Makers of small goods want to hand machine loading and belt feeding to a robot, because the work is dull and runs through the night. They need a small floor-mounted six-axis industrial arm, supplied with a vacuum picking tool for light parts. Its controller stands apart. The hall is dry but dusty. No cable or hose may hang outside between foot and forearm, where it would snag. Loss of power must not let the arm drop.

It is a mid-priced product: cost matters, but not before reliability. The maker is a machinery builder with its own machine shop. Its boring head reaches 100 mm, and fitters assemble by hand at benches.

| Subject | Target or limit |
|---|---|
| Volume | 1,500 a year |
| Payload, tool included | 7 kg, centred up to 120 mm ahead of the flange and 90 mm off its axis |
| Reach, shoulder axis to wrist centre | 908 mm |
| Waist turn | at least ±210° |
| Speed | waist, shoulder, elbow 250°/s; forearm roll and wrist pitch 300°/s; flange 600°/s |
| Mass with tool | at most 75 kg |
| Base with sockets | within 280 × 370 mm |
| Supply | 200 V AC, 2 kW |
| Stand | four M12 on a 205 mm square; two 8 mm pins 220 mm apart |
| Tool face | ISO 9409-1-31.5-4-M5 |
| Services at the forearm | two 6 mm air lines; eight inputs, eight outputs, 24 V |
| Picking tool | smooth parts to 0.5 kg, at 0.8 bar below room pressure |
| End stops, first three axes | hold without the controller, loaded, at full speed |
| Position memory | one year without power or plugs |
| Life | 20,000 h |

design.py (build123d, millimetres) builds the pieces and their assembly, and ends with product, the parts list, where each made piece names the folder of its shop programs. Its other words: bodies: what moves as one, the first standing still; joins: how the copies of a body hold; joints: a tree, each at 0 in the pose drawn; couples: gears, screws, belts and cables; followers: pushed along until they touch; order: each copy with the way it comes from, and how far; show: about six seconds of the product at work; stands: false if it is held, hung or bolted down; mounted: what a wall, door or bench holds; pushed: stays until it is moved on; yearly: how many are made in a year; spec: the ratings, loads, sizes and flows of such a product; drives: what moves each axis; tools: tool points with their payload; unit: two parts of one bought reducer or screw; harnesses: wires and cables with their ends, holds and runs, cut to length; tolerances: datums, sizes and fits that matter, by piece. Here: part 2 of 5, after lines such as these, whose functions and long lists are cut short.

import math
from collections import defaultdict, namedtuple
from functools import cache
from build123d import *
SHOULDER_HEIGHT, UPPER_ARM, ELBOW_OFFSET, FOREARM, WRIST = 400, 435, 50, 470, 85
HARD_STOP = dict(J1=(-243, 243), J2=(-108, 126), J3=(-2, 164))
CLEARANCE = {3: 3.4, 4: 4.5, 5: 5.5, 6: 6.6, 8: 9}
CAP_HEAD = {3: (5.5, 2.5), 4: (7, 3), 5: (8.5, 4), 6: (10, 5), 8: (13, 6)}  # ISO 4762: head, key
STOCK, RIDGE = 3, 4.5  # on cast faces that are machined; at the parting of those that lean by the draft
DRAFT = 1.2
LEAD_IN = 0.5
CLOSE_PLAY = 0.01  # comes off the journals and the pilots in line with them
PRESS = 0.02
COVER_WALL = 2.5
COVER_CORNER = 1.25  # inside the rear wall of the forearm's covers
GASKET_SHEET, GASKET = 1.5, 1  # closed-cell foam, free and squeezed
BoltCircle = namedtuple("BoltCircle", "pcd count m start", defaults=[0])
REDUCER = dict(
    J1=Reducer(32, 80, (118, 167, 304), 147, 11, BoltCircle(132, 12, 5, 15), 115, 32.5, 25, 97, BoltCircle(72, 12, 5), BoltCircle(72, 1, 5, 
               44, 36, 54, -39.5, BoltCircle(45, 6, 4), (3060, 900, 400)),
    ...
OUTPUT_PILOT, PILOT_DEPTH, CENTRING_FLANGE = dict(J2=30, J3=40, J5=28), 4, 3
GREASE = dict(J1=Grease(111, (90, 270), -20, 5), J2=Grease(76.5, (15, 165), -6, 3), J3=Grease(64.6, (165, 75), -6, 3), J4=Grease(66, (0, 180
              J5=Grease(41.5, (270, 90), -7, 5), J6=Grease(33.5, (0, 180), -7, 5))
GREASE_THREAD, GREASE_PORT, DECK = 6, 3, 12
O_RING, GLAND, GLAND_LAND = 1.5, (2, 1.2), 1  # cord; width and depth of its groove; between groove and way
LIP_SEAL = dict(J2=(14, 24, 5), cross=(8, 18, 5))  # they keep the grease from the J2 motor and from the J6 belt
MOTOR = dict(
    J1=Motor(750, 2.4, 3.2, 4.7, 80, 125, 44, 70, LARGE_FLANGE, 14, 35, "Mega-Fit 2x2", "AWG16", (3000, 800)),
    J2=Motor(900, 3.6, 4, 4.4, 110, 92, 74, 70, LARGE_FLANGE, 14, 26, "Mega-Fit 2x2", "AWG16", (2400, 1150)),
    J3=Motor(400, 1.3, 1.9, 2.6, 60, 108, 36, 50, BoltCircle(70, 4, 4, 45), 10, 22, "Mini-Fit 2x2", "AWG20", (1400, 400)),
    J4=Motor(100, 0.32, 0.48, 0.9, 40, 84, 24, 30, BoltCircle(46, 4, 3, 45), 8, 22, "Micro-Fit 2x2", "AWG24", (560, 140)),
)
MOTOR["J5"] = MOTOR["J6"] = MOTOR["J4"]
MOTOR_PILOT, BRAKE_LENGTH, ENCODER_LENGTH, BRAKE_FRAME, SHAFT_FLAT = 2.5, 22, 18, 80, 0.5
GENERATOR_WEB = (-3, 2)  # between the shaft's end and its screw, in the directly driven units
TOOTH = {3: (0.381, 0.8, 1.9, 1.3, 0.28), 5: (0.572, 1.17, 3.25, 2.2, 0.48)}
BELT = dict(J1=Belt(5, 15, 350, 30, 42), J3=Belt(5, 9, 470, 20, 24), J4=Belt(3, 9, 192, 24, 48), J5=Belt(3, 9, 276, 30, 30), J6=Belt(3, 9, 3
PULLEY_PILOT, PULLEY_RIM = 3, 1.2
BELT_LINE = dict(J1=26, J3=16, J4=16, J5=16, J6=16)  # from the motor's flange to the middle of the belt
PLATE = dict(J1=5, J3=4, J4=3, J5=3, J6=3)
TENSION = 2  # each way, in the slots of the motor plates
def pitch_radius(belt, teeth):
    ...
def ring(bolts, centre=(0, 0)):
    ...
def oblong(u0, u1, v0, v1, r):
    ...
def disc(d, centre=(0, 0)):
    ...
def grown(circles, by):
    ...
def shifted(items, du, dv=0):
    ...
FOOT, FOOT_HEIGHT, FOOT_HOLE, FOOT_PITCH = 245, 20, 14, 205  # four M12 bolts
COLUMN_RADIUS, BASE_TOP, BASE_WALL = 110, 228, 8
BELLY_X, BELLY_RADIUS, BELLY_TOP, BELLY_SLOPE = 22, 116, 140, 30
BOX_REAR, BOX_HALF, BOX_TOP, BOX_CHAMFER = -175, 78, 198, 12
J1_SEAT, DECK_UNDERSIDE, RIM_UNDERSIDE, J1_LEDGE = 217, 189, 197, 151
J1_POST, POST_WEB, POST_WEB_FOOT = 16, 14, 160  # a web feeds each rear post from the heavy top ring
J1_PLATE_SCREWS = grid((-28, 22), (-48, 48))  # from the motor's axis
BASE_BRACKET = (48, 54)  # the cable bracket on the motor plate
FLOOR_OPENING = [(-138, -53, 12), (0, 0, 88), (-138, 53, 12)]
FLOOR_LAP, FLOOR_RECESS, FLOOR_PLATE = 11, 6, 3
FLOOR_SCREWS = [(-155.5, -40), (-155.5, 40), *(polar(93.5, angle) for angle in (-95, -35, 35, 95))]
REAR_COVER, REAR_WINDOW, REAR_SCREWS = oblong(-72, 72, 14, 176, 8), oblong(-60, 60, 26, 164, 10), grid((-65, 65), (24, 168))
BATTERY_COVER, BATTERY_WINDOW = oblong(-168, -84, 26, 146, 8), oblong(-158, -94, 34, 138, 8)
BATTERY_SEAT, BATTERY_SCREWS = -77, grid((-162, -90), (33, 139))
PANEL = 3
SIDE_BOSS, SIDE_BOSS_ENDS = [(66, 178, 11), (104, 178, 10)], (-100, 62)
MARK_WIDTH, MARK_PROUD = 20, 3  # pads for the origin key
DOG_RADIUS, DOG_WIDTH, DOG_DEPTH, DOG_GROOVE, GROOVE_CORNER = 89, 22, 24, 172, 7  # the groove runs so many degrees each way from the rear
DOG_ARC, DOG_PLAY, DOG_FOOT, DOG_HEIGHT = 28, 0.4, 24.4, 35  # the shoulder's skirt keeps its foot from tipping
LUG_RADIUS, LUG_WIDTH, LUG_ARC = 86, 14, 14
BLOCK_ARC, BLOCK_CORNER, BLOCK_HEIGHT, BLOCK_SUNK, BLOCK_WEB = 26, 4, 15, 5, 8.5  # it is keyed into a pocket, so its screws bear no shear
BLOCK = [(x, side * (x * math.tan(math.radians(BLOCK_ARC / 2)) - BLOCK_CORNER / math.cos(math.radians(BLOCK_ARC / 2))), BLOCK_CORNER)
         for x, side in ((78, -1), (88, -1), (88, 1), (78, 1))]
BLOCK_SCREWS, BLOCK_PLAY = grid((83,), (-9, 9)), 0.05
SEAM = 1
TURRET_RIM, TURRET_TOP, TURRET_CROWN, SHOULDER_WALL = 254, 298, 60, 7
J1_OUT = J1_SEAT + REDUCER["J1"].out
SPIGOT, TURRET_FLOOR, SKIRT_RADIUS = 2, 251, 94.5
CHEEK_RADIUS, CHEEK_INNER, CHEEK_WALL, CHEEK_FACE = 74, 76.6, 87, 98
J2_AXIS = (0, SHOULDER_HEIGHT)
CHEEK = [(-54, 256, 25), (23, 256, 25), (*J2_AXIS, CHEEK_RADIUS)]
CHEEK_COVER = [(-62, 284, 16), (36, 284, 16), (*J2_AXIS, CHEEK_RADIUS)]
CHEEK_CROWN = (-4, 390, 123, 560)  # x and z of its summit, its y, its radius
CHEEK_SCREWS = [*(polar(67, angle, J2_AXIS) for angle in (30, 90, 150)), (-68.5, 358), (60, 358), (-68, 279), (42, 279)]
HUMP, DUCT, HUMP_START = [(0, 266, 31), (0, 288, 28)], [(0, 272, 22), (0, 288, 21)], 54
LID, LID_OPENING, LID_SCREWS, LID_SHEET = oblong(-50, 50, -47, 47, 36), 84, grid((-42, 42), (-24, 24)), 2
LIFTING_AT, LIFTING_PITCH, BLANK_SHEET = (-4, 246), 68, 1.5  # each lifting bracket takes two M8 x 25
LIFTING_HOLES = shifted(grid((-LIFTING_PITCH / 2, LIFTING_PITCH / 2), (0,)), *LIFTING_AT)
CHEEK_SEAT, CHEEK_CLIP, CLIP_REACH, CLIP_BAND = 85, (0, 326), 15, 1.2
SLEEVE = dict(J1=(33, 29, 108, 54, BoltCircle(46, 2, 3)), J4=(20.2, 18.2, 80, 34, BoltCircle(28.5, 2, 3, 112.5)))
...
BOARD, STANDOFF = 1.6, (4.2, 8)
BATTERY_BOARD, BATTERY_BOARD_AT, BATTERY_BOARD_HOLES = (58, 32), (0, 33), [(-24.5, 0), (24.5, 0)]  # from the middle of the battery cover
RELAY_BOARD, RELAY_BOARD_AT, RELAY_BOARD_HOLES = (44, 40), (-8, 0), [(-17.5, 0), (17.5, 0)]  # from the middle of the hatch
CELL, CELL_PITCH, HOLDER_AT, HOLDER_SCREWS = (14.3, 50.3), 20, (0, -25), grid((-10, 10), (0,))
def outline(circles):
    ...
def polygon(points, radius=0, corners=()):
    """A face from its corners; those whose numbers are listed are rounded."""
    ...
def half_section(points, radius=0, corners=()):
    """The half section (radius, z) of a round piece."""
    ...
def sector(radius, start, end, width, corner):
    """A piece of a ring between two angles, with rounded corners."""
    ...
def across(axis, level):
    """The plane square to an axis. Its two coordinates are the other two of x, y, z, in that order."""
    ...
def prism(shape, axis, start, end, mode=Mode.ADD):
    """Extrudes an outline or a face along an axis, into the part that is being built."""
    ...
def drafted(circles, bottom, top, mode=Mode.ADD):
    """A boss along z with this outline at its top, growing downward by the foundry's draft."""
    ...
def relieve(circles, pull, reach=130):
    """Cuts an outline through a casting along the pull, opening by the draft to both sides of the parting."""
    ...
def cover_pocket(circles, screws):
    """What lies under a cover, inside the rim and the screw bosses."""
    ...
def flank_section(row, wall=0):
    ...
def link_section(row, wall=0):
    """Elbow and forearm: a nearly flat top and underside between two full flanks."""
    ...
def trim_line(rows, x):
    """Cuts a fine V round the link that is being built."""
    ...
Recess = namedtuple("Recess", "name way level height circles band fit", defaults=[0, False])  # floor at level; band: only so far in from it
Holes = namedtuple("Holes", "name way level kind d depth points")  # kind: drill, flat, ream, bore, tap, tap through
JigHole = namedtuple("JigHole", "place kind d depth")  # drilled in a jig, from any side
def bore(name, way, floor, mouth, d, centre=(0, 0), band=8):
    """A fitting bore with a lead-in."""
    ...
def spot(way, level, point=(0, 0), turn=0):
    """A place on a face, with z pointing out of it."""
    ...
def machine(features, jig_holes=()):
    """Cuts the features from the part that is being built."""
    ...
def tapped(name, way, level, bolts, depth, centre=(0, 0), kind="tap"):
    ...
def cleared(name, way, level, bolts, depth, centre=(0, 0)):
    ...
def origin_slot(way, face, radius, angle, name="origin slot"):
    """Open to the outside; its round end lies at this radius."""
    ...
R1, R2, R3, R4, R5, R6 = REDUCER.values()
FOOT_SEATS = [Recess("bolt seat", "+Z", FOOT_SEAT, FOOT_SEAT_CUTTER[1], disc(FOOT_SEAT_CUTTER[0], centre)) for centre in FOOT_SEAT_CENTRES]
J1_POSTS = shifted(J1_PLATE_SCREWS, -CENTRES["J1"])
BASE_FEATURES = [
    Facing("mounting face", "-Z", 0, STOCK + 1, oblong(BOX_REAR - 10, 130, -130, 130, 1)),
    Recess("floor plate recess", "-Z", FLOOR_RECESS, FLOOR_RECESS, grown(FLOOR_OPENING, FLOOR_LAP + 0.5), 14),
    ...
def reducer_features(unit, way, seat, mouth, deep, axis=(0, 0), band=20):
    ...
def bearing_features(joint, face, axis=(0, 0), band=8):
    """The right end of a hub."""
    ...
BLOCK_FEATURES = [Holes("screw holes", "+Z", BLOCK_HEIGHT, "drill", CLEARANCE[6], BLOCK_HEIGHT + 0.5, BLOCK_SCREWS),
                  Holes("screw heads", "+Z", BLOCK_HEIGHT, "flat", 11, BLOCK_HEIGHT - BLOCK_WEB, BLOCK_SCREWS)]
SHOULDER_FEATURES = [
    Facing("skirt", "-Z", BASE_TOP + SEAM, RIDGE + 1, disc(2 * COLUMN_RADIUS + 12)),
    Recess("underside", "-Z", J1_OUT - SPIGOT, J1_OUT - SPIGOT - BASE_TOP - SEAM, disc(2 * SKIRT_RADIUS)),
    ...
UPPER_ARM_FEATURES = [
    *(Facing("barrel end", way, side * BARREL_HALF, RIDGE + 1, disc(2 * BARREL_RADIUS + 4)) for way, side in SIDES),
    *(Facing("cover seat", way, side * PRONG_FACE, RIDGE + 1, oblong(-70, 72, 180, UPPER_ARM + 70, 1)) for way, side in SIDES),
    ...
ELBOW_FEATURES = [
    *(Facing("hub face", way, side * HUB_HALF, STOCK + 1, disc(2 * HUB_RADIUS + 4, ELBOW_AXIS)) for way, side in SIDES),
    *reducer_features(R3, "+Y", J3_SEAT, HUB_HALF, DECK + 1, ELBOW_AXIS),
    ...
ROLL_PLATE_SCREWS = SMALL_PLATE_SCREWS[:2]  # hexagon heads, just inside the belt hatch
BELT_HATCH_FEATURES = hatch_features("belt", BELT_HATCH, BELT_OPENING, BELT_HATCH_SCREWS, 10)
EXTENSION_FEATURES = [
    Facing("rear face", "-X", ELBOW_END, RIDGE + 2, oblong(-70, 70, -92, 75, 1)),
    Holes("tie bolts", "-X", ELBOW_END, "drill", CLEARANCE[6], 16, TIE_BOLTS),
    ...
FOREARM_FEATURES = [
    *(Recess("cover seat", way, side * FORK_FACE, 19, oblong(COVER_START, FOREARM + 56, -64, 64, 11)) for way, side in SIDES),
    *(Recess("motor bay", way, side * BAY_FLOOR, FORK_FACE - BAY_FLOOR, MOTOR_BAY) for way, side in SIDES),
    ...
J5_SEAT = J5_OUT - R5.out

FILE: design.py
WRIST_FEATURES = [
    *reducer_features(R5, "+Y", J5_SEAT, DRUM_HALF, R5.depth + 1, band=0),
    tapped("reducer screws", "+Y", J5_SEAT, R5.bolts, 7),
    *bearing_features("J5", DRUM_HALF, band=0),
    Recess("gear room", "-Y", J5_SEAT - R5.depth, J5_SEAT - R5.depth + DRUM_HALF - BEARING_SUNK - BEARING["J5"][2], disc(GEAR_ROOM)),
    bore("J6 reducer bore", "+X", CARTRIDGE_SEAT, J6_SEAT, R6.body, band=0),
    bore("pinion housing bore", "+X", 14, CARTRIDGE_SEAT, CARTRIDGE_D, band=0),
    tapped("pinion housing screws", "+X", CARTRIDGE_SEAT, CARTRIDGE_BOLTS, 7),
    tapped("reducer screws", "+X", J6_SEAT, R6.bolts, 7),
    Holes("carrier screws", "+X", J6_SEAT, "tap", 4, 10, CARRIER_SCREWS),
]
CARRIER_FEATURES = [
    bore("pilot", "-X", J6_SEAT + R6.flange + 4, J6_SEAT, R6.od, band=0),
    Recess("room for the reducer", "-X", CARRIER_END - SEAL[2] + 1, CARRIER_END - SEAL[2] - J6_SEAT - R6.flange - 3, disc(R6.body + 1)),
    Holes("screws", "-X", J6_SEAT, "drill", CLEARANCE[4], CARRIER_LUG + 1, CARRIER_SCREWS),
    bore("seal seat", "+X", CARRIER_END - SEAL[2], CARRIER_END, SEAL[1], band=0),
    *(Recess("corner notch", "+X", J6_SEAT + CARRIER_LUG, CARRIER_STEP - J6_SEAT - CARRIER_LUG, shifted(oblong(-8.5, 8.5, -8.5, 8.5, 4), y * 8 / 7, z * 8 / 7)) for y, z in CARRIER_SCREWS),
    origin_slot("+X", CARRIER_END, CARRIER_NECK / 2 - 0.5, 90),
]


def arm_at(angle):
    return Pos(0, 0, SHOULDER_HEIGHT) * Rot(0, angle, 0)


def elbow_at(angle):
    return Pos(0, 0, UPPER_ARM) * Rot(0, angle - 90, 0) * Pos(0, 0, ELBOW_OFFSET)


def grease_mouths(joint, level=None):
    grease = GREASE[joint]
    return [REDUCER_SEAT[joint] * Rot(0, 0, angle) * spot("+X", grease.radius, (0, level or grease.level)) for angle in grease.angles]


def grease_ways(joint, level=None, room=0):
    length = GREASE[joint].radius - (room or REDUCER[joint].body) / 2 + 1.5
    return [hole for mouth in grease_mouths(joint, level) for hole in (JigHole(mouth, "drill", GREASE[joint].way, length), JigHole(mouth, "tap", GREASE_THREAD, 8))]


def gland_levels(joint):
    """Of the O-rings round a reducer."""
    grease = GREASE[joint]
    return [grease.level + side * (grease.way / 2 + GLAND_LAND + GLAND[0] / 2) for side in ((1,) if joint in ("J5", "J6") else (1, -1))]


def bumper_threads(casting, depth):
    return [JigHole(seat * Pos(*point), "tap", 4, depth) for seat in BUMPER_SEATS[casting] for point in BUMPER_SCREWS]


REDUCER_SEAT = dict(J1=spot("+Z", J1_SEAT), J2=spot("+Y", J2_SEAT), J3=spot("+Y", J3_SEAT, ELBOW_AXIS), J4=spot("+X", J4_SEAT), J5=spot("+Y", J5_SEAT), J6=spot("+X", J6_SEAT))
GEAR_GREASE_LEVEL = -2 * J5_SEAT - GREASE["J5"].level
BUMPER_SEATS = {
    "Shoulder": [arm_at(HARD_STOP["J2"][0]) * spot("+X", ARM_BACK - J2_BUMPER, (0, J2_STRIKE[0])), arm_at(HARD_STOP["J2"][1]) * spot("-X", ARM_FRONT + J2_BUMPER, (0, J2_STRIKE[1]), 180)],
    "Upper arm": [spot("+Z", FORK_FLOOR, FLOOR_BUMPER, 90), elbow_at(HARD_STOP["J3"][1]) * Pos(J3_STRIKE) * Rot(0, -J3_STRIKE_SLOPE, 0) * spot("+Z", -BUMPER[2], turn=-90)],
}  # their y points away from the axis
JIG_HOLES = {"Base": grease_ways("J1"), "Shoulder": bumper_threads("Shoulder", 8.5), "Upper arm": grease_ways("J2") + bumper_threads("Upper arm", BUMPER_WALL + 3),
             "Elbow": [*grease_ways("J3"), JigHole(spot("-Y", CLIP_BOSS[0], *shifted([ELBOW_CLIP], CLIP_REACH)), "tap", 4, 7)],
             "Elbow extension": grease_ways("J4"), "Wrist housing": grease_ways("J5") + grease_ways("J5", GEAR_GREASE_LEVEL, GEAR_ROOM) + grease_ways("J6")}


# ================================================================ castings: outer skin, cored room, machined features
@cache
def base_skin():
    lean = math.tan(math.radians(DRAFT))
    top = BASE_TOP + STOCK
    with BuildPart() as belly:
        rise = 40 * math.tan(math.radians(BELLY_SLOPE))
        section = half_section([(0, -STOCK), (BELLY_RADIUS + BELLY_TOP * lean, -STOCK), (BELLY_RADIUS, BELLY_TOP), (BELLY_RADIUS - 40, BELLY_TOP + rise), (0, BELLY_TOP + rise)])
        revolve(Pos(BELLY_X, 0) * Rot(0, 0, 180) * section, Axis((BELLY_X, 0, 0), (0, 0, 1)))
        front = FOOT / 2 - 1
        prism(polygon([(front, -10), (front + 40, -10), (front + 40, top), (front - top * lean, top)]), "Y", -FOOT, FOOT, Mode.SUBTRACT)
    with BuildPart() as box:
        drafted(oblong(BOX_REAR - 1.6, 0, -BOX_HALF, BOX_HALF, 6), -STOCK, BOX_TOP)
        for side in (1, -1):
            corner = [(BOX_HALF - BOX_CHAMFER, BOX_TOP), (BOX_HALF + 5, BOX_TOP), (BOX_HALF + 5, BOX_TOP - BOX_CHAMFER - 5)]
            prism(polygon([(side * y, z) for y, z in corner]), "X", BOX_REAR - 10, 10, Mode.SUBTRACT)
    with BuildPart() as skin:
        drafted(oblong(-FOOT / 2, FOOT / 2, -FOOT / 2, FOOT / 2, 14), -STOCK, FOOT_HEIGHT)
        revolve(half_section([(0, 0), (COLUMN_RADIUS + top * lean, 0), (COLUMN_RADIUS, top), (0, top)]), Axis.Z)
        drafted(oblong(90, COLUMN_RADIUS + MARK_PROUD, -MARK_WIDTH / 2, MARK_WIDTH / 2, 2), BELLY_TOP, top)
        add([belly.part, box.part])
        prism(SIDE_BOSS, "X", *SIDE_BOSS_ENDS)
    return skin.part


@cache
def base_room():
    inner, half = COLUMN_RADIUS - BASE_WALL, BOX_HALF - BASE_WALL
    with BuildPart() as room:
        prism(disc(2 * (BELLY_RADIUS - BASE_WALL), (BELLY_X, 0)), "Z", FOOT_HEIGHT, BELLY_TOP - 2)
        prism(oblong(FOOT / 2 - 12, FOOT, -FOOT, FOOT, 1), "Z", 0, BASE_TOP, Mode.SUBTRACT)
        seat, bore_, top = R1.od / 2 - STOCK, R1.body / 2 - STOCK, BASE_TOP + STOCK + 1
        revolve(half_section([(0, FOOT_HEIGHT), (inner + 3, FOOT_HEIGHT), (inner, RIM_UNDERSIDE), (bore_ + 18, RIM_UNDERSIDE), (bore_ + 10, DECK_UNDERSIDE),
                              (bore_, DECK_UNDERSIDE), (bore_, J1_SEAT + STOCK), (seat, J1_SEAT + STOCK), (seat, top), (0, top)], 4, (1, 2, 3, 7)), Axis.Z)
        for side in (1, -1):  # ribs for the grease ways
            prism(oblong(-7, 7, DECK_UNDERSIDE + 1, J1_SEAT, 3), "Y", side * R1.body / 2, side * COLUMN_RADIUS, Mode.SUBTRACT)
        roof = BOX_TOP - BASE_WALL
        prism(polygon([(-half, FOOT_HEIGHT), (half, FOOT_HEIGHT), (half, roof), (-half, roof)], 11, (2, 3)), "X", BOX_REAR + BASE_WALL, -40)
        prism(FLOOR_OPENING, "Z", -STOCK - 1, FOOT_HEIGHT + 1)
        for post in J1_POSTS:
            prism(disc(J1_POST, post), "Z", J1_LEDGE - STOCK, J1_SEAT, Mode.SUBTRACT)
        for rear, front in zip(J1_POSTS[:2], J1_POSTS[2:]):
            prism(disc(POST_WEB, rear) + disc(POST_WEB, front), "Z", POST_WEB_FOOT, J1_SEAT, Mode.SUBTRACT)
        _, face, (y, z) = EARTH["base"]
        prism([(y, z, EARTH_BOSS / 2), (BOX_HALF, z, EARTH_BOSS / 2)], "X", face + 1, face + 14, Mode.SUBTRACT)
        prism(disc(EARTH_BOSS, (y, z)), "X", face - 2, face + 1, Mode.SUBTRACT)
        prism(disc(EARTH_BOSS, EARTH["outside"][2]), "Y", half - STOCK, BOX_HALF, Mode.SUBTRACT)
    return room.part


def make_base():
    with BuildPart() as base:
        add(base_skin())
        add(base_room(), mode=Mode.SUBTRACT)
        machine(BASE_FEATURES + FOOT_SEATS, JIG_HOLES["Base"])
    return base.part


def by_bumper(seat, level, depth, margin, beyond=0, taper=0, mode=Mode.SUBTRACT):
    """A block on a bumper's seat, with a margin round the bumper; it runs on by so much beyond, away from the axis."""
    length, width, _ = BUMPER
    base = outline(oblong(-length / 2 - margin, length / 2 + margin, -width / 2 - margin, width / 2 + margin + beyond, margin + 1))
    extrude(seat * Pos(0, 0, level) * base, depth, taper=taper, mode=mode)


@cache
def shoulder_skin():
    low, top = BASE_TOP + SEAM - RIDGE, TURRET_TOP + STOCK
    with BuildPart() as turret:
        revolve(half_section([(0, low - 1), (COLUMN_RADIUS, low - 1), (COLUMN_RADIUS, TURRET_RIM + 10), (TURRET_CROWN - 9, top + 1), (0, top + 1)], 30, (2,)), Axis.Z)
        relieve(oblong(-150, 150, top, top + 50, 1), "X")
        rear, front = BUMPER_SEATS["Shoulder"]
        by_bumper(front, 0, 30, 40)
        by_bumper(rear, J2_BUMPER - J2_BUMPER_STROKE, 30, 60)
        by_bumper(rear, 0, -15, 0.5, taper=-8, mode=Mode.ADD)
        extrude(rear * outline(oblong(-90, 90, -BUMPER[1] / 2 - 1, 60, 1)), 30, mode=Mode.SUBTRACT)
    with BuildPart() as cheeks:
        prism(CHEEK, "Y", -CHEEK_FACE - 6, CHEEK_FACE + 6)
        relieve(oblong(-CHEEK_INNER, CHEEK_INNER, 200, 500, 1), "X")
    with BuildPart() as humps:
        prism(HUMP, "Y", -CHEEK_WALL, CHEEK_WALL)
        relieve(oblong(-HUMP_START - 2, HUMP_START + 2, 200, 500, 1), "X")
    with BuildPart() as pad:
        prism(disc(R2.disc, J2_AXIS), "Y", J2_OUT - 5, CHEEK_WALL)
        relieve(oblong(0, J2_OUT - STOCK, 200, 500, 1), "X")
    with BuildPart() as skin:
        add([turret.part, cheeks.part, humps.part, pad.part])
        extrude(across("X", COLUMN_RADIUS - 5) * outline(oblong(-MARK_WIDTH / 2, MARK_WIDTH / 2, low - 4, TURRET_RIM - 8, 2)), 5 + MARK_PROUD, taper=3)
        relieve(oblong(-150, 150, low - 50, low, 1), "X")
        prism(shifted(SIGHT_MARK, *J2_AXIS), "X", CHEEK_RADIUS - SIGHT_MARK_DEPTH, COLUMN_RADIUS, Mode.SUBTRACT)
        for start in (CHEEK_FACE + RIDGE, -CHEEK_FACE - RIDGE - 50):
            relieve(oblong(start, start + 50, 200, 500, 1), "X")
    return skin.part


@cache
def shoulder_room():
    inner, skirt, floor, roof = COLUMN_RADIUS - SHOULDER_WALL, SKIRT_RADIUS - STOCK, TURRET_FLOOR + 2, TURRET_TOP - 8
    under = J1_OUT - SPIGOT - 2
    with BuildPart() as turret:
        revolve(half_section([(0, floor), (inner, floor), (inner - 4, floor + 9), (LID_OPENING / 2 + 12, roof), (0, roof)], 3, (1, 2, 3)), Axis.Z)
        prism(oblong(-120, 120, -CHEEK_INNER - 3, CHEEK_INNER + 3, 1), "Z", 200, 320, Mode.INTERSECT)
        rear, front = BUMPER_SEATS["Shoulder"]
        by_bumper(front, -SHOULDER_WALL, 40, 50)
        by_bumper(front, -BUMPER_WALL, 40, 3, 20)
        prism(grown(BLOCK, 5), "Z", floor, roof, Mode.SUBTRACT)
        extrude(rear * Pos(0, 0, -BUMPER_WALL) * outline(oblong(-90, 90, -BUMPER[1] / 2 - 8, 60, 1)), 40, mode=Mode.SUBTRACT)
    with BuildPart() as room:
        add(turret.part)
        prism(disc(LID_OPENING), "Z", floor, TURRET_TOP + 6)
        revolve(half_section([(0, BASE_TOP - 6), (skirt, BASE_TOP - 6), (skirt, under), (13, under), (13, floor + 1), (0, floor + 1)], 3, (2,)), Axis.Z)
        prism(DUCT, "Y", -CHEEK_WALL - 3, -HUMP_START - 10)
        prism(DUCT, "Y", HUMP_START + 10, CHEEK_WALL + 3)
        prism(disc(OUTPUT_PILOT["J2"] - 2 * STOCK, J2_AXIS), "Y", J2_OUT - 6, CHEEK_WALL + 1)
        prism(disc(BEARING["J2"][0] - 5, J2_AXIS), "Y", -CHEEK_WALL - 1, 3 - CHEEK_INNER)
        for side in (1, -1):
            prism(cover_pocket(CHEEK_COVER, CHEEK_SCREWS), "Y", side * CHEEK_WALL, side * (CHEEK_FACE + 6))
        prism(disc(EARTH_BOSS, EARTH["shoulder"][2]), "Y", 1 - CHEEK_WALL, EARTH["shoulder"][1] - 2, Mode.SUBTRACT)
    return room.part


def make_shoulder():
    with BuildPart() as shoulder:
        add(shoulder_skin())
        add(shoulder_room(), mode=Mode.SUBTRACT)
        machine(SHOULDER_FEATURES, JIG_HOLES["Shoulder"])
    return shoulder.part


def arm_trunk(wall=0):
    """The upper arm without its barrel: its side outline, waisted and rounded as seen from the front."""
    with BuildPart() as waist:
        loft([flank_section(row, wall) for row in ARM_ROWS])
        prism(oblong(-250, 250, -250, 250, 1), "Z", ARM_ROWS[-1][0] - 10, UPPER_ARM + 100)
    with BuildPart() as trunk:
        prism(grown(ARM_SIDE, -wall), "Y", -PRONG_FACE - 6, PRONG_FACE + 6)
        for side in (1, -1) if wall else ():  # the floors under the covers
            prism(oblong(*sorted((side * (PRONG_INNER + 2), side * 150)), ARM_COVER[0][1] - ARM_COVER[0][2] - 2, 600, 5), "X", -150, 150, Mode.SUBTRACT)
        add(waist.part, mode=Mode.INTERSECT)
    return trunk.part


def fork_gap(wall=0):
    """The room between the prongs, and the scoop below it."""
    half = PRONG_INNER + wall
    lean = math.radians(SCOOP_LEAN)
    slope = Plane((SCOOP_FOOT[0], 0, SCOOP_FOOT[1]), (math.cos(lean), 0, math.sin(lean)), (-math.sin(lean), 0, math.cos(lean)))
    with BuildPart() as gap:
        extrude(slope * outline(oblong(-wall, 300, -half, half, SCOOP_RADIUS + wall)), amount=300, both=True)
        prism(oblong(-half, half, FORK_FLOOR - wall, UPPER_ARM + 250, 6 + wall), "X", -200, 150)
    return gap.part


def on_barrel(point):
    return abs(math.hypot(point.X, point.Z) - BARREL_RADIUS) < 0.05 and abs(point.Y) < BARREL_HALF


@cache
def upper_arm_envelope():
    with BuildPart() as envelope:
        add(arm_trunk())
        prism(disc(2 * BARREL_RADIUS), "Y", -BARREL_HALF - 6, BARREL_HALF + 6)
        fillet(envelope.edges().filter_by(lambda edge: all(on_barrel(edge @ share) for share in (0, 0.5, 1))), BARREL_BLEND)
        for face, low, high in ((BARREL_HALF, -100, 100), (PRONG_FACE, 150, 550)):
            for start in (face + RIDGE, -face - RIDGE - 50):
                relieve(oblong(start, start + 50, low, high, 1), "X")
        prism(SIGHT_MARK, "X", BARREL_RADIUS - SIGHT_MARK_DEPTH, COLUMN_RADIUS, Mode.SUBTRACT)
    return envelope.part


@cache
def upper_arm_skin():
    with BuildPart() as skin:
        add(upper_arm_envelope())
        add(fork_gap(), mode=Mode.SUBTRACT)
        by_bumper(BUMPER_SEATS["Upper arm"][1], 0, 30, 1.5, 10)
        prism(disc(R3.disc, J3_AXIS), "Y", J3_OUT - 2, PRONG_WALL)
    return skin.part

@cache
def upper_arm_room():
    inner, end = BARREL_RADIUS - ARM_WALL, BARREL_HALF + 6
    seat, pilot, race, shoulder = R2.od / 2 - 2, R2.body / 2 - 2.5, BEARING["J2"][1] / 2 - 2.5, BEARING_SUNK + BEARING["J2"][2] + 3 - BARREL_HALF
    with BuildPart() as room:
        add(arm_trunk(ARM_WALL))
        add(fork_gap(5), mode=Mode.SUBTRACT)
        half, (rear, front), foot = ARM_RIB[0] / 2, J2_STRIKE, SCOOP_FOOT[1]
        for rib in (oblong(-90, ARM_BACK + ARM_RIB[1], rear - half, rear + half, 4), oblong(ARM_FRONT - ARM_RIB[1], 60, front - half, front + half, 4),
                    oblong(ARM_FRONT - ARM_RIB[1], 60, foot - 28, foot + 24, 6), oblong(-90, 0, FORK_FLOOR - BUMPER_WALL, FORK_FLOOR, 1)):
            prism(rib, "Y", -PRONG_WALL, PRONG_WALL, Mode.SUBTRACT)
        prism(disc(2 * BARREL_RADIUS), "Y", J2_SEAT - DECK, end, Mode.SUBTRACT)
        barrel = half_section([(0, -end), (race, -end), (race, shoulder), (inner, shoulder), (inner, J2_SEAT - DECK), (pilot, J2_SEAT - DECK),
                               (pilot, J2_SEAT + 2), (seat, J2_SEAT + 2), (seat, end), (0, end)], 2.5, (3, 4, 7))
        revolve(Rot(-90, 0, 0) * barrel, Axis.Y)
        prism(PRONG_WINDOW, "Y", -PRONG_WALL - 1, -50)
        prism(disc(54, J3_MOTOR), "Y", 50, PRONG_WALL + 1)
        prism(disc(OUTPUT_PILOT["J3"] - 2 * STOCK, J3_AXIS), "Y", PRONG_INNER - 6, PRONG_WALL + 1)
        prism(disc(BEARING["J3"][0] - 5, J3_AXIS), "Y", -PRONG_WALL - 1, 3 - PRONG_INNER)
        for side in (1, -1):
            prism(cover_pocket(ARM_COVER, ARM_SCREWS), "Y", side * PRONG_WALL, side * (PRONG_FACE + 6))
        prism(disc(EARTH_BOSS, EARTH["upper arm"][2]), "Y", 1 - PRONG_WALL, EARTH["upper arm"][1] - 2, Mode.SUBTRACT)
    return room.part


def make_upper_arm():
    with BuildPart() as arm:
        add(upper_arm_skin())
        add(upper_arm_room(), mode=Mode.SUBTRACT)
        machine(UPPER_ARM_FEATURES, JIG_HOLES["Upper arm"])
    return arm.part


@cache
def elbow_form(wall=0):
    """The elbow and its extension, as one loft."""
    with BuildPart() as form:
        loft([link_section(row, wall) for row in ELBOW_ROWS])
    return form.part


def about_elbow(points, radius=0, corners=()):
    return Pos(0, 0, -ELBOW_OFFSET) * Rot(-90, 0, 0) * Solid.revolve(half_section(points, radius, corners), 360, Axis.Z)


@cache
def elbow_skin():
    end = HUB_HALF + STOCK
    with BuildPart() as skin:
        add(elbow_form())
        trim_line(ELBOW_ROWS, TRIM_LINE["elbow"])
        add(about_elbow([(0, -end), (HUB_RADIUS - 0.5, -end), (HUB_RADIUS + 1, 0), (HUB_RADIUS - 0.5, end), (0, end)]))
        relieve(oblong(ELBOW_END + RIDGE, 300, -150, 150, 1), "Y")
        relieve(oblong(-100, ELBOW_ROWS[0][0] + 0.2, -150, 150, 1), "Y")
    return skin.part


@cache
def elbow_room():
    end, inner, left, right = HUB_HALF + STOCK + 1, HUB_RADIUS - LINK_WALL, J3_SEAT - DECK, BEARING_SUNK + BEARING["J3"][2] + 3 - HUB_HALF
    race, pilot, seat = BEARING["J3"][1] / 2 - STOCK, R3.body / 2 - 2.5, R3.od / 2 - 2
    with BuildPart() as room:
        add(elbow_form(LINK_WALL))
        prism(oblong(-100, ELBOW_END - 14, -150, HATCH_AT["elbow"][1] - 11, 4), "Y", -80, 80, Mode.INTERSECT)
        prism(disc(2 * HUB_RADIUS, ELBOW_AXIS), "Y", left, end, Mode.SUBTRACT)
        prism(disc(2 * HUB_RADIUS, ELBOW_AXIS), "Y", -end, right, Mode.SUBTRACT)
        add(about_elbow([(0, -end), (race, -end), (race, right), (inner, right), (inner, left), (pilot, left), (pilot, J3_SEAT + 2), (seat, J3_SEAT + 2), (seat, end), (0, end)]))
        prism(LINK_OPENING, "X", ELBOW_END - 22, ELBOW_END + 6)
        _, face, (x, y) = EARTH["elbow"]
        prism([(x, y, EARTH_BOSS / 2), (ELBOW_END - 10, y, EARTH_BOSS / 2)], "Z", face - 12, face, Mode.SUBTRACT)
        prism(shifted(oblong(-40, CLIP_REACH + 7, -7, 7, 6), *ELBOW_CLIP), "Y", *CLIP_BOSS, Mode.SUBTRACT)
        for screw in FLANK_SCREWS:
            prism(disc(FLANK_BOSS_D, screw), "Y", FLANK_BOSS, end, Mode.SUBTRACT)
    return room.part


def make_elbow():
    with BuildPart() as elbow:
        add(elbow_skin())
        add(elbow_room(), mode=Mode.SUBTRACT)
        machine(ELBOW_FEATURES, JIG_HOLES["Elbow"])
    return elbow.part


@cache
def extension_skin():
    with BuildPart() as skin:
        add(elbow_form())
        relieve(oblong(-100, ELBOW_END - RIDGE, -150, 150, 1), "Y")
        relieve(oblong(J4_SEAM - SEAM + RIDGE, 300, -150, 150, 1), "Y")
    return skin.part


@cache
def extension_room():
    with BuildPart() as room:
        add(elbow_form(LINK_WALL))
        prism(oblong(TIE_BOLT_SEAT + 2, J4_SEAT - DECK, -150, 150, 1), "Y", -80, 80, Mode.INTERSECT)
        x, z = HATCH_AT["belt"]
        extrude(Rot(*BELT_HATCH_TILT).inverse() * Pos(x, 0, z - LINK_WALL) * outline(grown(BELT_HATCH, 20)), 20, mode=Mode.SUBTRACT)
        for start in (21, -71):
            prism(oblong(start, start + 50, -80, LEDGE_TOP, 3), "X", J4_LEDGE - STOCK, J4_LEDGE + 13, Mode.SUBTRACT)
        for start in (LEDGE_RIB, -LEDGE_RIB - 20):
            prism(oblong(start, start + 20, -80, LEDGE_TOP, 3), "X", J4_LEDGE, J4_SEAT, Mode.SUBTRACT)
        prism(LINK_OPENING, "X", ELBOW_END - 6, TIE_BOLT_SEAT + 3)
        prism(disc(R4.body - 5), "X", J4_SEAT - DECK - 1, J4_SEAT + 3)
        prism(disc(R4.od - 4), "X", J4_SEAT + 2, J4_SEAM + 6)
    return room.part


def make_elbow_extension():
    with BuildPart() as upturned:
        with Locations(Rot(*BELT_HATCH_TILT)):
            add(extension_skin())
            add(extension_room(), mode=Mode.SUBTRACT)
        machine(BELT_HATCH_FEATURES)
    with BuildPart() as extension:
        add(Rot(*BELT_HATCH_TILT).inverse() * upturned.part)
        machine(EXTENSION_FEATURES, JIG_HOLES["Elbow extension"])
    return extension.part


@cache
def forearm_form(wall=0):
    """The forearm with its covers: a loft, closed by half a turn of its last section about J5."""
    with BuildPart() as form:
        loft([link_section(row, wall) for row in FOREARM_ROWS])
        revolve(link_section(FOREARM_ROWS[-1], wall).split(Plane.XY), Axis((FOREARM, 0, 0), (0, 1, 0)), 180)
    return form.part


@cache
def forearm_skin():
    x, z = HATCH_AT["forearm"]
    with BuildPart() as gap:  # the root slopes back so that the wrist swings clear
        slope = [(FORK_ROOT + STOCK, 0), (FORK_ROOT + 2, ROOT_HALF - 2), (FORK_ROOT - 38, ROOT_HALF + 28), (600, ROOT_HALF + 28)]
        prism(polygon(slope + [(u, -v) for u, v in slope[:0:-1]]), "Y", -60, 60)
        loft([across("Z", level) * outline(grown(oblong(300, 650, STOCK - FORK_HALF, FORK_HALF - STOCK, 1), 1.5 * bool(level))) for level in (-70, 0, 70)], ruled=True, mode=Mode.INTERSECT)
    with BuildPart() as skin:
        add(forearm_form())
        trim_line(FOREARM_ROWS, TRIM_LINE["forearm"])
        drafted(oblong(*KEY_CHANNEL), -70, KEY_CHANNEL_FLOOR, Mode.SUBTRACT)
        drafted(shifted(grown(HATCH, 1), x), z - 12, z + 2)
        add(gap.part, mode=Mode.SUBTRACT)
        relieve(oblong(150, J4_SEAM - RIDGE, -100, 100, 1), "Z")
        for start in (FORK_FACE + STOCK, -FORK_FACE - STOCK - 50):
            relieve(oblong(COVER_START + STOCK, 600, start, start + 50, 3), "Z")
    return skin.part


@cache
def forearm_room():
    x, z = HATCH_AT["forearm"]
    wide, narrow, step = 80, BAY_FLOOR - 8, COVER_START - 5
    with BuildPart() as room:
        add(forearm_form(LINK_WALL))
        side = [(FOREARM_WALL, wide), (step, wide), (step, narrow + 8), (step + 8, narrow), (FORK_ROOT - 7, narrow)]
        prism(polygon(side + [(u, -v) for u, v in side[::-1]]), "Z", -80, 80, Mode.INTERSECT)
        slope = [(FOREARM_WALL - 5, ROOT_HALF + 38), (FORK_ROOT - 62, ROOT_HALF + 38), (FORK_ROOT + 2, ROOT_HALF - 10)]
        prism(polygon(slope + [(u, -v) for u, v in slope[::-1]]), "Y", -wide, wide, Mode.INTERSECT)
        prism(shifted(grown(HATCH, 2), x), "Z", z - 11, 80, Mode.SUBTRACT)
        prism(shifted(oblong(16, 38, -17, 17, 3), x), "Z", z - 18, 80, Mode.SUBTRACT)
        prism(oblong(FOREARM_WALL - 10, COVER_START + 10, AIR_PORTS[0][1] - 16, AIR_PORTS[1][1] + 16, 4), "Y", PORT_BOSS, wide, Mode.SUBTRACT)
        prism(disc(ROLL_SPOT_FACE + 8), "X", FOREARM_WALL - 1, ROLL_SEAT + 2, Mode.SUBTRACT)
        prism(grown(oblong(*KEY_CHANNEL), LINK_WALL - 1), "Z", -70, KEY_CHANNEL_FLOOR + LINK_WALL - 1, Mode.SUBTRACT)
        prism(disc(ROOT_OPENING - 6), "X", FORK_ROOT - 14, FORK_ROOT + 6)
        prism(FOREARM_PRINT, "Y", -FORK_FACE - 6, FORK_FACE + 6)
    return room.part


def make_forearm():
    with BuildPart() as forearm:
        add(forearm_skin())
        add(forearm_room(), mode=Mode.SUBTRACT)
        machine(FOREARM_FEATURES)
    return forearm.part


# ================================================================ wrist, milled from the solid
def wrist_side():
    with BuildSketch(mode=Mode.PRIVATE) as side:
        Circle(DRUM_RADIUS)
        Rectangle(J6_SEAT, 2 * NOSE_HALF, align=(Align.MIN, Align.CENTER))
        fillet(side.vertices().filter_by_position(Axis.X, 1, J6_SEAT - 1), NOSE_BLEND)
    return side.face()


def make_wrist_housing():
    with BuildPart() as housing:
        prism(wrist_side(), "Y", -NOSE_HALF, NOSE_HALF)
        prism(disc(2 * DRUM_RADIUS), "Y", -DRUM_HALF, DRUM_HALF)
        machine(WRIST_FEATURES, JIG_HOLES["Wrist housing"])
    return housing.part


def make_flange_carrier():
    with BuildPart() as carrier:
        prism(CARRIER, "X", J6_SEAT, CARRIER_STEP)
        prism(disc(CARRIER_NECK), "X", CARRIER_STEP, CARRIER_END)
        machine(CARRIER_FEATURES)
    return carrier.part


def dog_outlines():
    """Of its foot and its lug, about J1."""
    return sector(DOG_RADIUS, -DOG_ARC / 2, DOG_ARC / 2, DOG_WIDTH - DOG_PLAY, 1.5), sector(LUG_RADIUS, -LUG_ARC / 2, LUG_ARC / 2, LUG_WIDTH, 1)


def make_stop_dog():
    with BuildPart() as dog:
        for shape, height in zip(dog_outlines(), (DOG_FOOT, DOG_HEIGHT)):
            prism(shape, "Z", 0, height)
    return dog.part


def make_stop_block():
    with BuildPart() as block:
        prism(grown(BLOCK, -BLOCK_PLAY), "Z", 0, BLOCK_HEIGHT)
        machine(BLOCK_FEATURES)
    return block.part


# ================================================================ moulded covers: outside with its screw wells, less the room with its bosses
def dome(circles, seat, crown, edge, wall=0):
    """A crowned cover of the left side as a solid; with wall, the room under it."""
    x, z, summit, radius = crown
    with BuildPart() as form:
        extrude(across("Y", seat) * outline(grown(circles, -wall)), amount=seat - summit - 2, taper=3)
        with Locations((x, summit - radius, z)):
            Sphere(radius - wall, mode=Mode.INTERSECT)
        fillet(form.faces().filter_by(GeomType.SPHERE).edges(), edge - wall)
    return form.part


def cover_forms(outer, inner, seat, screws, m, side):
    well, floor, up = CAP_HEAD[m][0] / 2 + 0.4, m - 1, (Align.CENTER, Align.CENTER, Align.MIN)
    with BuildPart() as outside:
        add(outer)
        with Locations(*(spot("+Y", seat + floor, screw) for screw in screws)):
            Cone(well, well + 0.5, 28, align=up, mode=Mode.SUBTRACT)
            Cylinder(CLEARANCE[m] / 2, 2 * floor + 2, mode=Mode.SUBTRACT)
    with BuildPart() as room:
        add(inner)
        with Locations(*(spot("+Y", seat - 1, screw) for screw in screws)):
            Cone(well + 1.7, well + 2.2, 28, align=up, mode=Mode.SUBTRACT)
    return [form.part if side > 0 else form.part.mirror(Plane.XZ) for form in (outside, room)]


def shoulder_cover_forms(side):
    return cover_forms(*(dome(CHEEK_COVER, CHEEK_FACE, CHEEK_CROWN, 8, wall) for wall in (0, COVER_WALL)), CHEEK_FACE, CHEEK_SCREWS, 4, side)


def arm_cover_forms(side):
    return cover_forms(*(dome(ARM_COVER, PRONG_FACE, ARM_CROWN, 7, wall) for wall in (0, COVER_WALL)), PRONG_FACE, ARM_SCREWS, 4, side)


def forearm_cover_forms():
    forms = []
    for wall in (0, COVER_WALL):
        start = COVER_START + SEAM + wall
        with BuildPart() as flank:
            add(forearm_form(wall))
            prism(polygon([(start - 0.2, FORK_FACE - 6), (600, FORK_FACE - 6), (600, FORK_FACE + 30), (start + 1, FORK_FACE + 30)]), "Z", -80, 80, Mode.INTERSECT)
            if wall:
                fillet(flank.faces().sort_by(Axis.X)[0].edges().filter_by(GeomType.LINE, reverse=True), COVER_CORNER)
            split(bisect_by=across("Y", FORK_FACE), keep=Keep.BOTTOM)
        forms.append(flank.part)
    return cover_forms(*forms, FORK_FACE, FOREARM_SCREWS, 3, 1)


def shell(outside, room):
    with BuildPart() as cover:
        add(outside)
        add(room, mode=Mode.SUBTRACT)
    return cover.part


def make_left_shoulder_cover():
    return shell(*shoulder_cover_forms(1))


def make_right_shoulder_cover():
    return shell(*shoulder_cover_forms(-1))


def make_left_arm_cover():
    return shell(*arm_cover_forms(1))


def make_right_arm_cover():
    return shell(*arm_cover_forms(-1))


def make_forearm_cover():
    return shell(*forearm_cover_forms())


def cable_guide_forms():
    """z = 0 is its mouth; the sleeve's end turns in the socket of its nose."""
    throat, nose, socket = GUIDE_THROAT / 2, GUIDE_NOSE / 2, SLEEVE["J4"][0] / 2 + GUIDE_GAP
    floor, waist, lean = ROLL_SEAT - SLEEVE["J4"][2] - GUIDE_GAP - GUIDE_SEAT + GUIDE_FLANGE, 10, 0.2
    with BuildPart() as outside:
        drafted(GUIDE_EARS, 0, GUIDE_FLANGE)
        revolve(half_section([(0, GUIDE_FLANGE), (nose + 4, GUIDE_FLANGE), (nose + 2 * lean, waist), (nose, GUIDE_LENGTH), (socket + lean, GUIDE_LENGTH), (socket, floor), (0, floor)],
                             GUIDE_FLARE - 5, (2,)), Axis.Z)
        with Locations(*GUIDE_SCREWS):
            Hole(CLEARANCE[4] / 2)
    with BuildPart() as room:
        with BuildSketch(Plane.XZ) as trumpet:
            corners = [(0, -1), (GUIDE_MOUTH, -1), (GUIDE_MOUTH, 0), (GUIDE_MOUTH / 2, 0), (throat + lean, waist), (throat, floor), (0, floor)]
            Polygon(*corners, align=None)
            for corner, radius in ((3, GUIDE_FLANGE), (4, GUIDE_FLARE)):
                fillet(trumpet.vertices().sort_by_distance(corners[corner])[0], radius)
        revolve(axis=Axis.Z)
    return outside.part, room.part


def make_roll_cable_guide():
    return shell(*cable_guide_forms())


# ================================================================ sheet metal and gaskets
Sheet = namedtuple("Sheet", "thickness circles holes slots threads windows", defaults=[(), (), ()])  # holes: (d, points); slots: (width, points); threads: (m, points)


def middle_of(circles):
    return tuple(sum(c[k] for c in circles) / len(circles) for k in (0, 1))


def motor_plate(joint, circles, screws, m, threads=()):
    motor = MOTOR[joint]
    return Sheet(PLATE[joint], circles, [(motor.pilot + 0.2, [(0, 0)]), (CLEARANCE[motor.bolts.m], ring(motor.bolts))], [(CLEARANCE[m], screws)], threads)


def flat_ring(thickness, outside, inside, bolts):
    return Sheet(thickness, disc(outside), [(inside, [(0, 0)]), (CLEARANCE[bolts.m], ring(bolts))])


BATTERY_MIDDLE = middle_of(BATTERY_COVER)
SHEETS = {
    "floor plate": Sheet(FLOOR_PLATE, grown(FLOOR_OPENING, FLOOR_LAP), [(CLEARANCE[4], FLOOR_SCREWS)]),
    "connector cover": Sheet(PANEL, REAR_COVER, [(CLEARANCE[4], REAR_SCREWS), (SOCKET_SHELL + 0.5, [SIGNAL_SOCKET]), (UNION_THREAD + 0.5, UNIONS), (4, [EARTH_STUD])],
                             threads=[(3, shifted(SOCKET_SCREWS, *SIGNAL_SOCKET)), (4, shifted(POWER_SCREWS, *POWER_SOCKET))], windows=[shifted(POWER_WINDOW, *POWER_SOCKET)]),
    "battery cover": Sheet(PANEL, shifted(BATTERY_COVER, *(-c for c in BATTERY_MIDDLE)), [(CLEARANCE[4], shifted(BATTERY_SCREWS, *(-c for c in BATTERY_MIDDLE))),
                           (STANDOFF[0], shifted(BATTERY_BOARD_HOLES, *BATTERY_BOARD_AT))], threads=[(3, shifted(HOLDER_SCREWS, *HOLDER_AT))]),
    "turret lid": Sheet(LID_SHEET, LID, [(CLEARANCE[4], LID_SCREWS)]),
    "elbow hatch": Sheet(HATCH_SHEET, HATCH, [(CLEARANCE[3], HATCH_SCREWS)]),
    "belt hatch": Sheet(HATCH_SHEET, BELT_HATCH, [(CLEARANCE[3], BELT_HATCH_SCREWS)]),
    "forearm hatch": Sheet(HATCH_SHEET, HATCH, [(CLEARANCE[3], HATCH_SCREWS), (STANDOFF[0], shifted(RELAY_BOARD_HOLES, *RELAY_BOARD_AT))]),
    "root plate": Sheet(ROOT_SHEET, ROOT_PLATE, [(CLEARANCE[3], ROOT_SCREWS)]),
    "blanking plate": Sheet(BLANK_SHEET, [(-LIFTING_PITCH / 2, 0, 8), (-20, -7, -6), (20, -7, -6), (LIFTING_PITCH / 2, 0, 8), (24, 14, 3), (-24, 14, 3)],
                            [(CLEARANCE[8], shifted(LIFTING_HOLES, *(-c for c in LIFTING_AT)))]),
    "waist motor plate": motor_plate("J1", [(-35, -50, 6), (35, -50, 6), (BASE_BRACKET[0] + 4, 42, 4), (BASE_BRACKET[0] + 4, 62, 4), (-35, 50, 6)],
                                     J1_PLATE_SCREWS, 5, [(3, shifted(BRACKET_HOLES, *BASE_BRACKET))]),
    "elbow motor plate": motor_plate("J3", [(-25, -26, 6), (23, -26, 6), (33, -31, -4), (56, -21, 6), (56, 26, 6), (-25, 26, 6)], J3_PLATE_SCREWS, 4),
    "small motor plate": motor_plate("J5", SMALL_PLATE, SMALL_PLATE_SCREWS, 4),
    "roll motor plate": motor_plate("J4", SMALL_PLATE, ROLL_PLATE_SCREWS, 4),
    **{f"{name} bearing retainer": flat_ring(RETAINER_SHEET, RETAINER[joint].pcd + 8, BEARING[joint][1] - 5, RETAINER[joint])
       for joint, name in dict(J2="shoulder", J3="elbow", J5="wrist").items()},
    "journal shim": flat_ring(SHIM, JOURNAL["J5"][1], JOURNAL_PILOT["J5"] + 0.5, JOURNAL["J5"][2]),
    "pinion shim": flat_ring(SHIM, CARTRIDGE_FLANGE, CARTRIDGE_D + 0.5, CARTRIDGE_BOLTS),
}


def flat_of(name):
    """What the laser cuts."""
    sheet = SHEETS[name]
    with BuildSketch(mode=Mode.PRIVATE) as flat:
        add(outline(sheet.circles))
        for d, points in sheet.holes:
            with Locations(*points):
                Circle(d / 2, mode=Mode.SUBTRACT)
        for width, points in sheet.slots:
            with Locations(*points):
                SlotCenterToCenter(2 * TENSION, width, mode=Mode.SUBTRACT)
        for window in sheet.windows:
            add(outline(window), mode=Mode.SUBTRACT)
    return flat.face()


def cut_sheet(name):
    with BuildPart() as plate:
        extrude(flat_of(name), SHEETS[name].thickness)
        for m, points in SHEETS[name].threads:
            with Locations(*points):
                Hole(m / 2)
    return plate.part


def make_floor_plate():
    return cut_sheet("floor plate")


def make_connector_cover():
    return cut_sheet("connector cover")


def make_battery_cover():
    return cut_sheet("battery cover")


def make_turret_lid():
    return cut_sheet("turret lid")


def make_elbow_hatch():
    return cut_sheet("elbow hatch")


def make_forearm_hatch():
    return cut_sheet("forearm hatch")


def make_root_plate():
    return cut_sheet("root plate")


def make_blanking_plate():
    return cut_sheet("blanking plate")


def make_waist_motor_plate():
    return cut_sheet("waist motor plate")


def make_elbow_motor_plate():
    return cut_sheet("elbow motor plate")


def make_small_motor_plate():
    return cut_sheet("small motor plate")


def make_roll_motor_plate():
    return cut_sheet("roll motor plate")


def make_belt_hatch():
    return cut_sheet("belt hatch")


def make_shoulder_bearing_retainer():
    return cut_sheet("shoulder bearing retainer")


def make_elbow_bearing_retainer():
    return cut_sheet("elbow bearing retainer")


def make_wrist_bearing_retainer():
    return cut_sheet("wrist bearing retainer")


def make_journal_shim():
    return cut_sheet("journal shim")


def make_pinion_shim():
    return cut_sheet("pinion shim")


def gasket(circles, screws, window=None, m=4):
    with BuildPart() as seal:
        with BuildSketch():
            add(outline(grown(circles, -0.3)))
            add(outline(window) if window else cover_pocket(circles, screws), mode=Mode.SUBTRACT)
            with Locations(*screws):
                Circle(CLEARANCE[m] / 2, mode=Mode.SUBTRACT)
        extrude(amount=GASKET_SHEET)
    return seal.part


def make_connector_gasket():
    return gasket(REAR_COVER, REAR_SCREWS, REAR_WINDOW)


def make_battery_gasket():
    return gasket(BATTERY_COVER, BATTERY_SCREWS, BATTERY_WINDOW)


def make_shoulder_gasket():
    return gasket(CHEEK_COVER, CHEEK_SCREWS)


def make_arm_gasket():
    return gasket(ARM_COVER, ARM_SCREWS)


def make_turret_gasket():
    return gasket(LID, LID_SCREWS, disc(LID_OPENING))


def make_hatch_gasket():
    return gasket(HATCH, HATCH_SCREWS, HATCH_WINDOW, 3)


def make_belt_hatch_gasket():
    return gasket(BELT_HATCH, BELT_HATCH_SCREWS, BELT_OPENING, 3)


def make_root_gasket():
    return gasket(ROOT_PLATE, ROOT_SCREWS, disc(ROOT_OPENING), 3)


def make_forearm_gasket():
    return gasket(FOREARM_FOOT, FOREARM_SCREWS, m=3)


BRACKET_END, BRACKET_LEG = 6, -9.5  # from its holes
TONGUE_CAP = (0.6, 20)  # wall and depth of the cap that keeps the harness off the tongue's edges


def make_cable_bracket():
    """A foot on z = 0, a leg that hangs down, and a tongue to which the harness is tied."""
    t, leg, tip = BRACKET_SHEET, BRACKET_LEG, BRACKET_LEG - BRACKET_TONGUE
    with BuildPart() as bracket:
        with BuildSketch(Plane.XZ) as side:
            corners = [(BRACKET_END, 0), (BRACKET_END, t), (leg - t, t), (leg - t, t - BRACKET_DROP), (tip, t - BRACKET_DROP), (tip, -BRACKET_DROP), (leg, -BRACKET_DROP), (leg, 0)]
            Polygon(*corners, align=None)
            for corner, radius in ((2, 2 * t), (3, t), (6, 2 * t), (7, t)):
                fillet(side.vertices().sort_by_distance(corners[corner])[0], radius)
        extrude(amount=BRACKET_WIDTH / 2, both=True)
        with Locations(*BRACKET_HOLES):
            Hole(CLEARANCE[3] / 2)
    return bracket.part


RAIL_BEND_AXIS = Axis((0, 0, -RAIL_SHEET), (1, 0, 0))
RAIL_LEG = Pos(0, 0, -RAIL_SHEET) * Rot(RAIL_BEND, 0, 0) * Pos(0, 0, RAIL_SHEET)


def rail_flats():
    """The head of the cable rail and its leg, each from its own end of the bend."""
    rear, front = RAIL_NECK
    with BuildSketch(mode=Mode.PRIVATE) as head:
        add(polygon(RAIL_HEAD, RAIL_CORNER, range(1, len(RAIL_HEAD) - 1)))
        with Locations(*RAIL_SCREWS):
            Circle(CLEARANCE[4] / 2, mode=Mode.SUBTRACT)
    with BuildSketch(mode=Mode.PRIVATE) as leg:
        add(polygon([(rear, 0), (rear, -RAIL_SHOULDER), (RAIL_REAR, -RAIL_SHOULDER), (RAIL_REAR, -RAIL_LENGTH), (front, -RAIL_LENGTH), (front, 0)], RAIL_CORNER, range(1, 5)))
        with Locations(*TIE_SLOTS):
            SlotOverall(*TIE_SLOT, rotation=90, mode=Mode.SUBTRACT)
    return head.face(), leg.face()


def make_cable_rail():
    head, leg = rail_flats()
    with BuildPart() as rail:
        extrude(head, RAIL_SHEET)
        revolve(rail.faces().sort_by(Axis.Y)[0], RAIL_BEND_AXIS, RAIL_BEND)
        extrude(RAIL_LEG * leg, RAIL_SHEET)
    return rail.part


# ================================================================ turned pieces, about z
Turned = namedtuple("Turned", "start outside inside features edge", defaults=[(), (), LEAD_IN])  # steps (d, length) or cones (d, length, end d), upward from start

def contour(spec, inside=False):
    """The corners (radius, z) of a row of steps, with each outer edge broken."""
    points, z = [], spec.start
    for d, length, *end in spec.inside if inside else spec.outside:
        points += [(d / 2, z), ((end[0] if end else d) / 2, z + length)]
        z += length
    far = 1000 if inside else 0
    row = [Vector(p) for p in dict.fromkeys([(far, spec.start), *points, (far, z)])]
    broken = []
    for before, corner, after in zip(row, row[1:], row[2:]):
        come, go = (corner - before).normalized(), (after - corner).normalized()
        size = min(spec.edge, 0.3 * (corner - before).length, 0.3 * (after - corner).length)
        broken += [corner - come * size, corner + go * size] if come.cross(go).Z * (-1 if inside else 1) > 0.8 and corner.X else [corner]
    return [(round(p.X, 3), round(p.Y, 3)) for p in broken]


def turned_blank(spec):
    outside = contour(spec)
    inside = contour(spec, True) if spec.inside else [(0, spec.start), (0, outside[-1][1])]
    return half_section(outside + inside[::-1])


def journal(joint, length, pilot, inside=None, shim=0):
    """z = 0 is its seat in the fork. Where the harness passes, the inner end of its bore is flared."""
    bore_, flange, bolts = JOURNAL[joint]
    d = BEARING[joint][0]
    return Turned(-length, [(d - CLOSE_PLAY, length - pilot), (JOURNAL_PILOT[joint] - CLOSE_PLAY, pilot + shim), (flange, JOURNAL_FLANGE - shim)],
                  inside or [(bore_ + 3, 4, bore_), (bore_, length + JOURNAL_FLANGE - 4)],
                  [cleared("screw holes", "+Z", JOURNAL_FLANGE, bolts, JOURNAL_FLANGE + 0.5),
                   tapped("jacking threads", "+Z", JOURNAL_FLANGE, BoltCircle(bolts.pcd, 2, bolts.m, 90), JOURNAL_FLANGE + 2, kind="tap through")])


def centring_flange(joint, wall, bore_=0):
    """Its tapered nose finds the output's pilot bore, and carries the link until the screws are in."""
    unit, d, length = REDUCER[joint], OUTPUT_PILOT[joint] - CLOSE_PLAY, wall + PILOT_DEPTH
    return Turned(-length, [(d - 1.5, 1.5, d), (d, length - 1.5), (unit.out_bolts.pcd + 12, CENTRING_FLANGE)], [(bore_, length + CENTRING_FLANGE)] * bool(bore_),
                  [cleared(name, "+Z", CENTRING_FLANGE, bolts, CENTRING_FLANGE + 0.5) for name, bolts in (("screw holes", unit.out_bolts), ("dowel hole", unit.dowel))])


def sleeve(joint):
    """Half of the wall is left as a land at its free end."""
    outside, bore_, length, collar, bolts = SLEEVE[joint]
    return Turned(-length, [(outside - 0.1, length), (collar, SLEEVE_COLLAR)], [(bore_, length + 0.5), (bore_, SLEEVE_COLLAR - 0.5, bore_ + 3)],
                  [cleared("screw holes", "+Z", SLEEVE_COLLAR, bolts, SLEEVE_COLLAR + 0.5)], (outside - bore_) / 8)


def pulley(joint, line, web, hub=0, unit=None):
    """A driven pulley: z = 0 lies on the end of the shaft, the belt's middle at z = line, the screw heads at z = web."""
    belt, unit = BELT[joint], unit or REDUCER[joint]
    top = max(line + belt.width / 2 + 0.5, web)
    pilot = max(PULLEY_PILOT, belt.width / 2 + 0.5 - line)
    low = line - belt.width / 2 - 0.5 if hub else -pilot
    over_teeth, through = round(2 * (pitch_radius(belt, belt.driven) - TOOTH[belt.pitch][0]), 2), unit.bore or 4
    outside = [(hub, low + pilot)] * bool(hub) + [(over_teeth, top - low)]
    inside = [(unit.end, pilot), (through, web)] + [(unit.end_bolts.pcd + 6.5, top - web)] * (top > web)
    return Turned(-pilot, outside, inside, [cleared("screw holes", "+Z", web, unit.end_bolts, web + 0.5)])


def shaft_flat(d, start, end):
    return Recess("flat", "+X", d / 2 - SHAFT_FLAT, 1, oblong(-10, 10, start, end, 2.7))


BALL_RACE, CROSS_RACE = BEARING["shaft"], BEARING["cross"]
SHAFT_D, RACE_SEAT, CROSS_SEAT, SHAFT_TIP = BALL_RACE[0] + PRESS / 4, BALL_RACE[1] - PRESS / 2, CROSS_RACE[1] - PRESS / 2, 8
PINION_COLLAR = CARTRIDGE_SEAT + JOURNAL_FLANGE
PINION_END = J6_SEAT + GENERATOR_WEB[0]
CROSS_NOSE = MITRE_BACK + 0.5
BUSH = (OUTPUT_PILOT["J5"] - CLOSE_PLAY, OUTPUT_PILOT["J5"] + 2 * PRESS, 22)  # in the output, in the prong, bore
PULLEY_WEB = dict(J1=15, J3=6, J4=8, J5=6, J6=3)
TURNED = {
    # It centres the wave generator of J2: its rim, the motor's pilot and face, and the seal's seat are turned in one chucking
    "shoulder motor flange": Turned(0, [(J2_FLANGE_D - CLOSE_PLAY, J2_FLANGE + SPIGOT)], [(MOTOR["J2"].pilot, MOTOR_PILOT + 0.5), LIP_SEAL["J2"][1:], (18, 1.5), (R2.shaft + 4, 2.5)], [
        tapped("reducer screws", "+Z", J2_FLANGE + SPIGOT, J2_FLANGE_BOLTS, J2_FLANGE + SPIGOT + 2, kind="tap through"),
        cleared("motor screws", "+Z", J2_FLANGE + SPIGOT, MOTOR["J2"].bolts, J2_FLANGE + SPIGOT + 0.5),
        Holes("motor screw heads", "+Z", J2_FLANGE + SPIGOT, "flat", 9.5, 6 + SPIGOT, ring(MOTOR["J2"].bolts))]),
    "shoulder journal": journal("J2", CHEEK_SEAT - BARREL_HALF + BEARING_SUNK + BEARING["J2"][2], CHEEK_SEAT - BARREL_HALF - 0.5),
    "elbow journal": journal("J3", PRONG_SEAT - HUB_HALF + BEARING_SUNK + BEARING["J3"][2], PRONG_SEAT - HUB_HALF - 0.5),
    "wrist journal": journal("J5", J5_JOURNAL_SEAT - CROSS_NOSE, J5_JOURNAL_SEAT - DRUM_HALF - 0.5, [
        (CROSS_SEAT, CROSS_RACE[2] - 0.5), (JOURNAL["J5"][0], CROSS_SEAL - MITRE_BACK - CROSS_RACE[2]), (LIP_SEAL["cross"][1], CROSS_BEARING - CROSS_RACE[2] - CROSS_SEAL),
        (CROSS_SEAT, J5_JOURNAL_SEAT + JOURNAL_FLANGE - CROSS_BEARING + CROSS_RACE[2])], SHIM),
    "shoulder centring flange": centring_flange("J2", CHEEK_SEAT - J2_OUT),
    "elbow centring flange": centring_flange("J3", PRONG_SEAT - J3_OUT, 33),
    "wrist centring bush": Turned(J5_OUT - PILOT_DEPTH, [(BUSH[0], PILOT_DEPTH), (BUSH[0], 1.5, BUSH[1]), (BUSH[1], FORK_FACE - J5_OUT - 1.5)],
                                  [(BUSH[2], FORK_FACE - J5_OUT + PILOT_DEPTH)]),
    "waist cable sleeve": sleeve("J1"),
    "roll cable sleeve": sleeve("J4"),
    "waist pulley": pulley("J1", J1_SEAT + R1.end_z - (J1_LEDGE - PLATE["J1"] + BELT_LINE["J1"]), PULLEY_WEB["J1"]),
    "elbow pulley": pulley("J3", PRONG_SEAT + BELT_LINE["J3"] - J3_SEAT - R3.end_z, PULLEY_WEB["J3"], 31),
    "roll pulley": pulley("J4", J4_SEAT + R4.end_z - (J4_LEDGE - PLATE["J4"] + BELT_LINE["J4"]), PULLEY_WEB["J4"]),
    "pitch pulley": pulley("J5", BAY_FLOOR + BELT_LINE["J5"] - J5_SEAT - R5.end_z, PULLEY_WEB["J5"], 21),
    "cross shaft pulley": pulley("J6", BAY_FLOOR + BELT_LINE["J6"] - CROSS_END, PULLEY_WEB["J6"], unit=R5),
    "cross shaft": Turned(SHAFT_TIP, [(SHAFT_D, CROSS_BEARING - CROSS_RELIEF[1] - SHAFT_TIP), CROSS_RELIEF, (10, 1), (R5.end - 0.02, CROSS_END - CROSS_BEARING - 1)], features=[
        tapped("pulley screws", "+Z", CROSS_END, R5.end_bolts, 6), shaft_flat(BALL_RACE[0], MITRE_SCREW - 3, MITRE_SCREW + 3)]),
    "pinion shaft": Turned(SHAFT_TIP, [(SHAFT_D, PINION_COLLAR - SHAFT_TIP), (10, 3), (R6.bore - 0.01, PINION_END - PINION_COLLAR - 3)], features=[
        Holes("end screw", "+Z", PINION_END, "tap", 3, 6, [(0, 0)]), shaft_flat(BALL_RACE[0], MITRE_SCREW - 3, MITRE_SCREW + 3),
        shaft_flat(R6.bore, PINION_COLLAR + 3.5, PINION_END + 1)]),
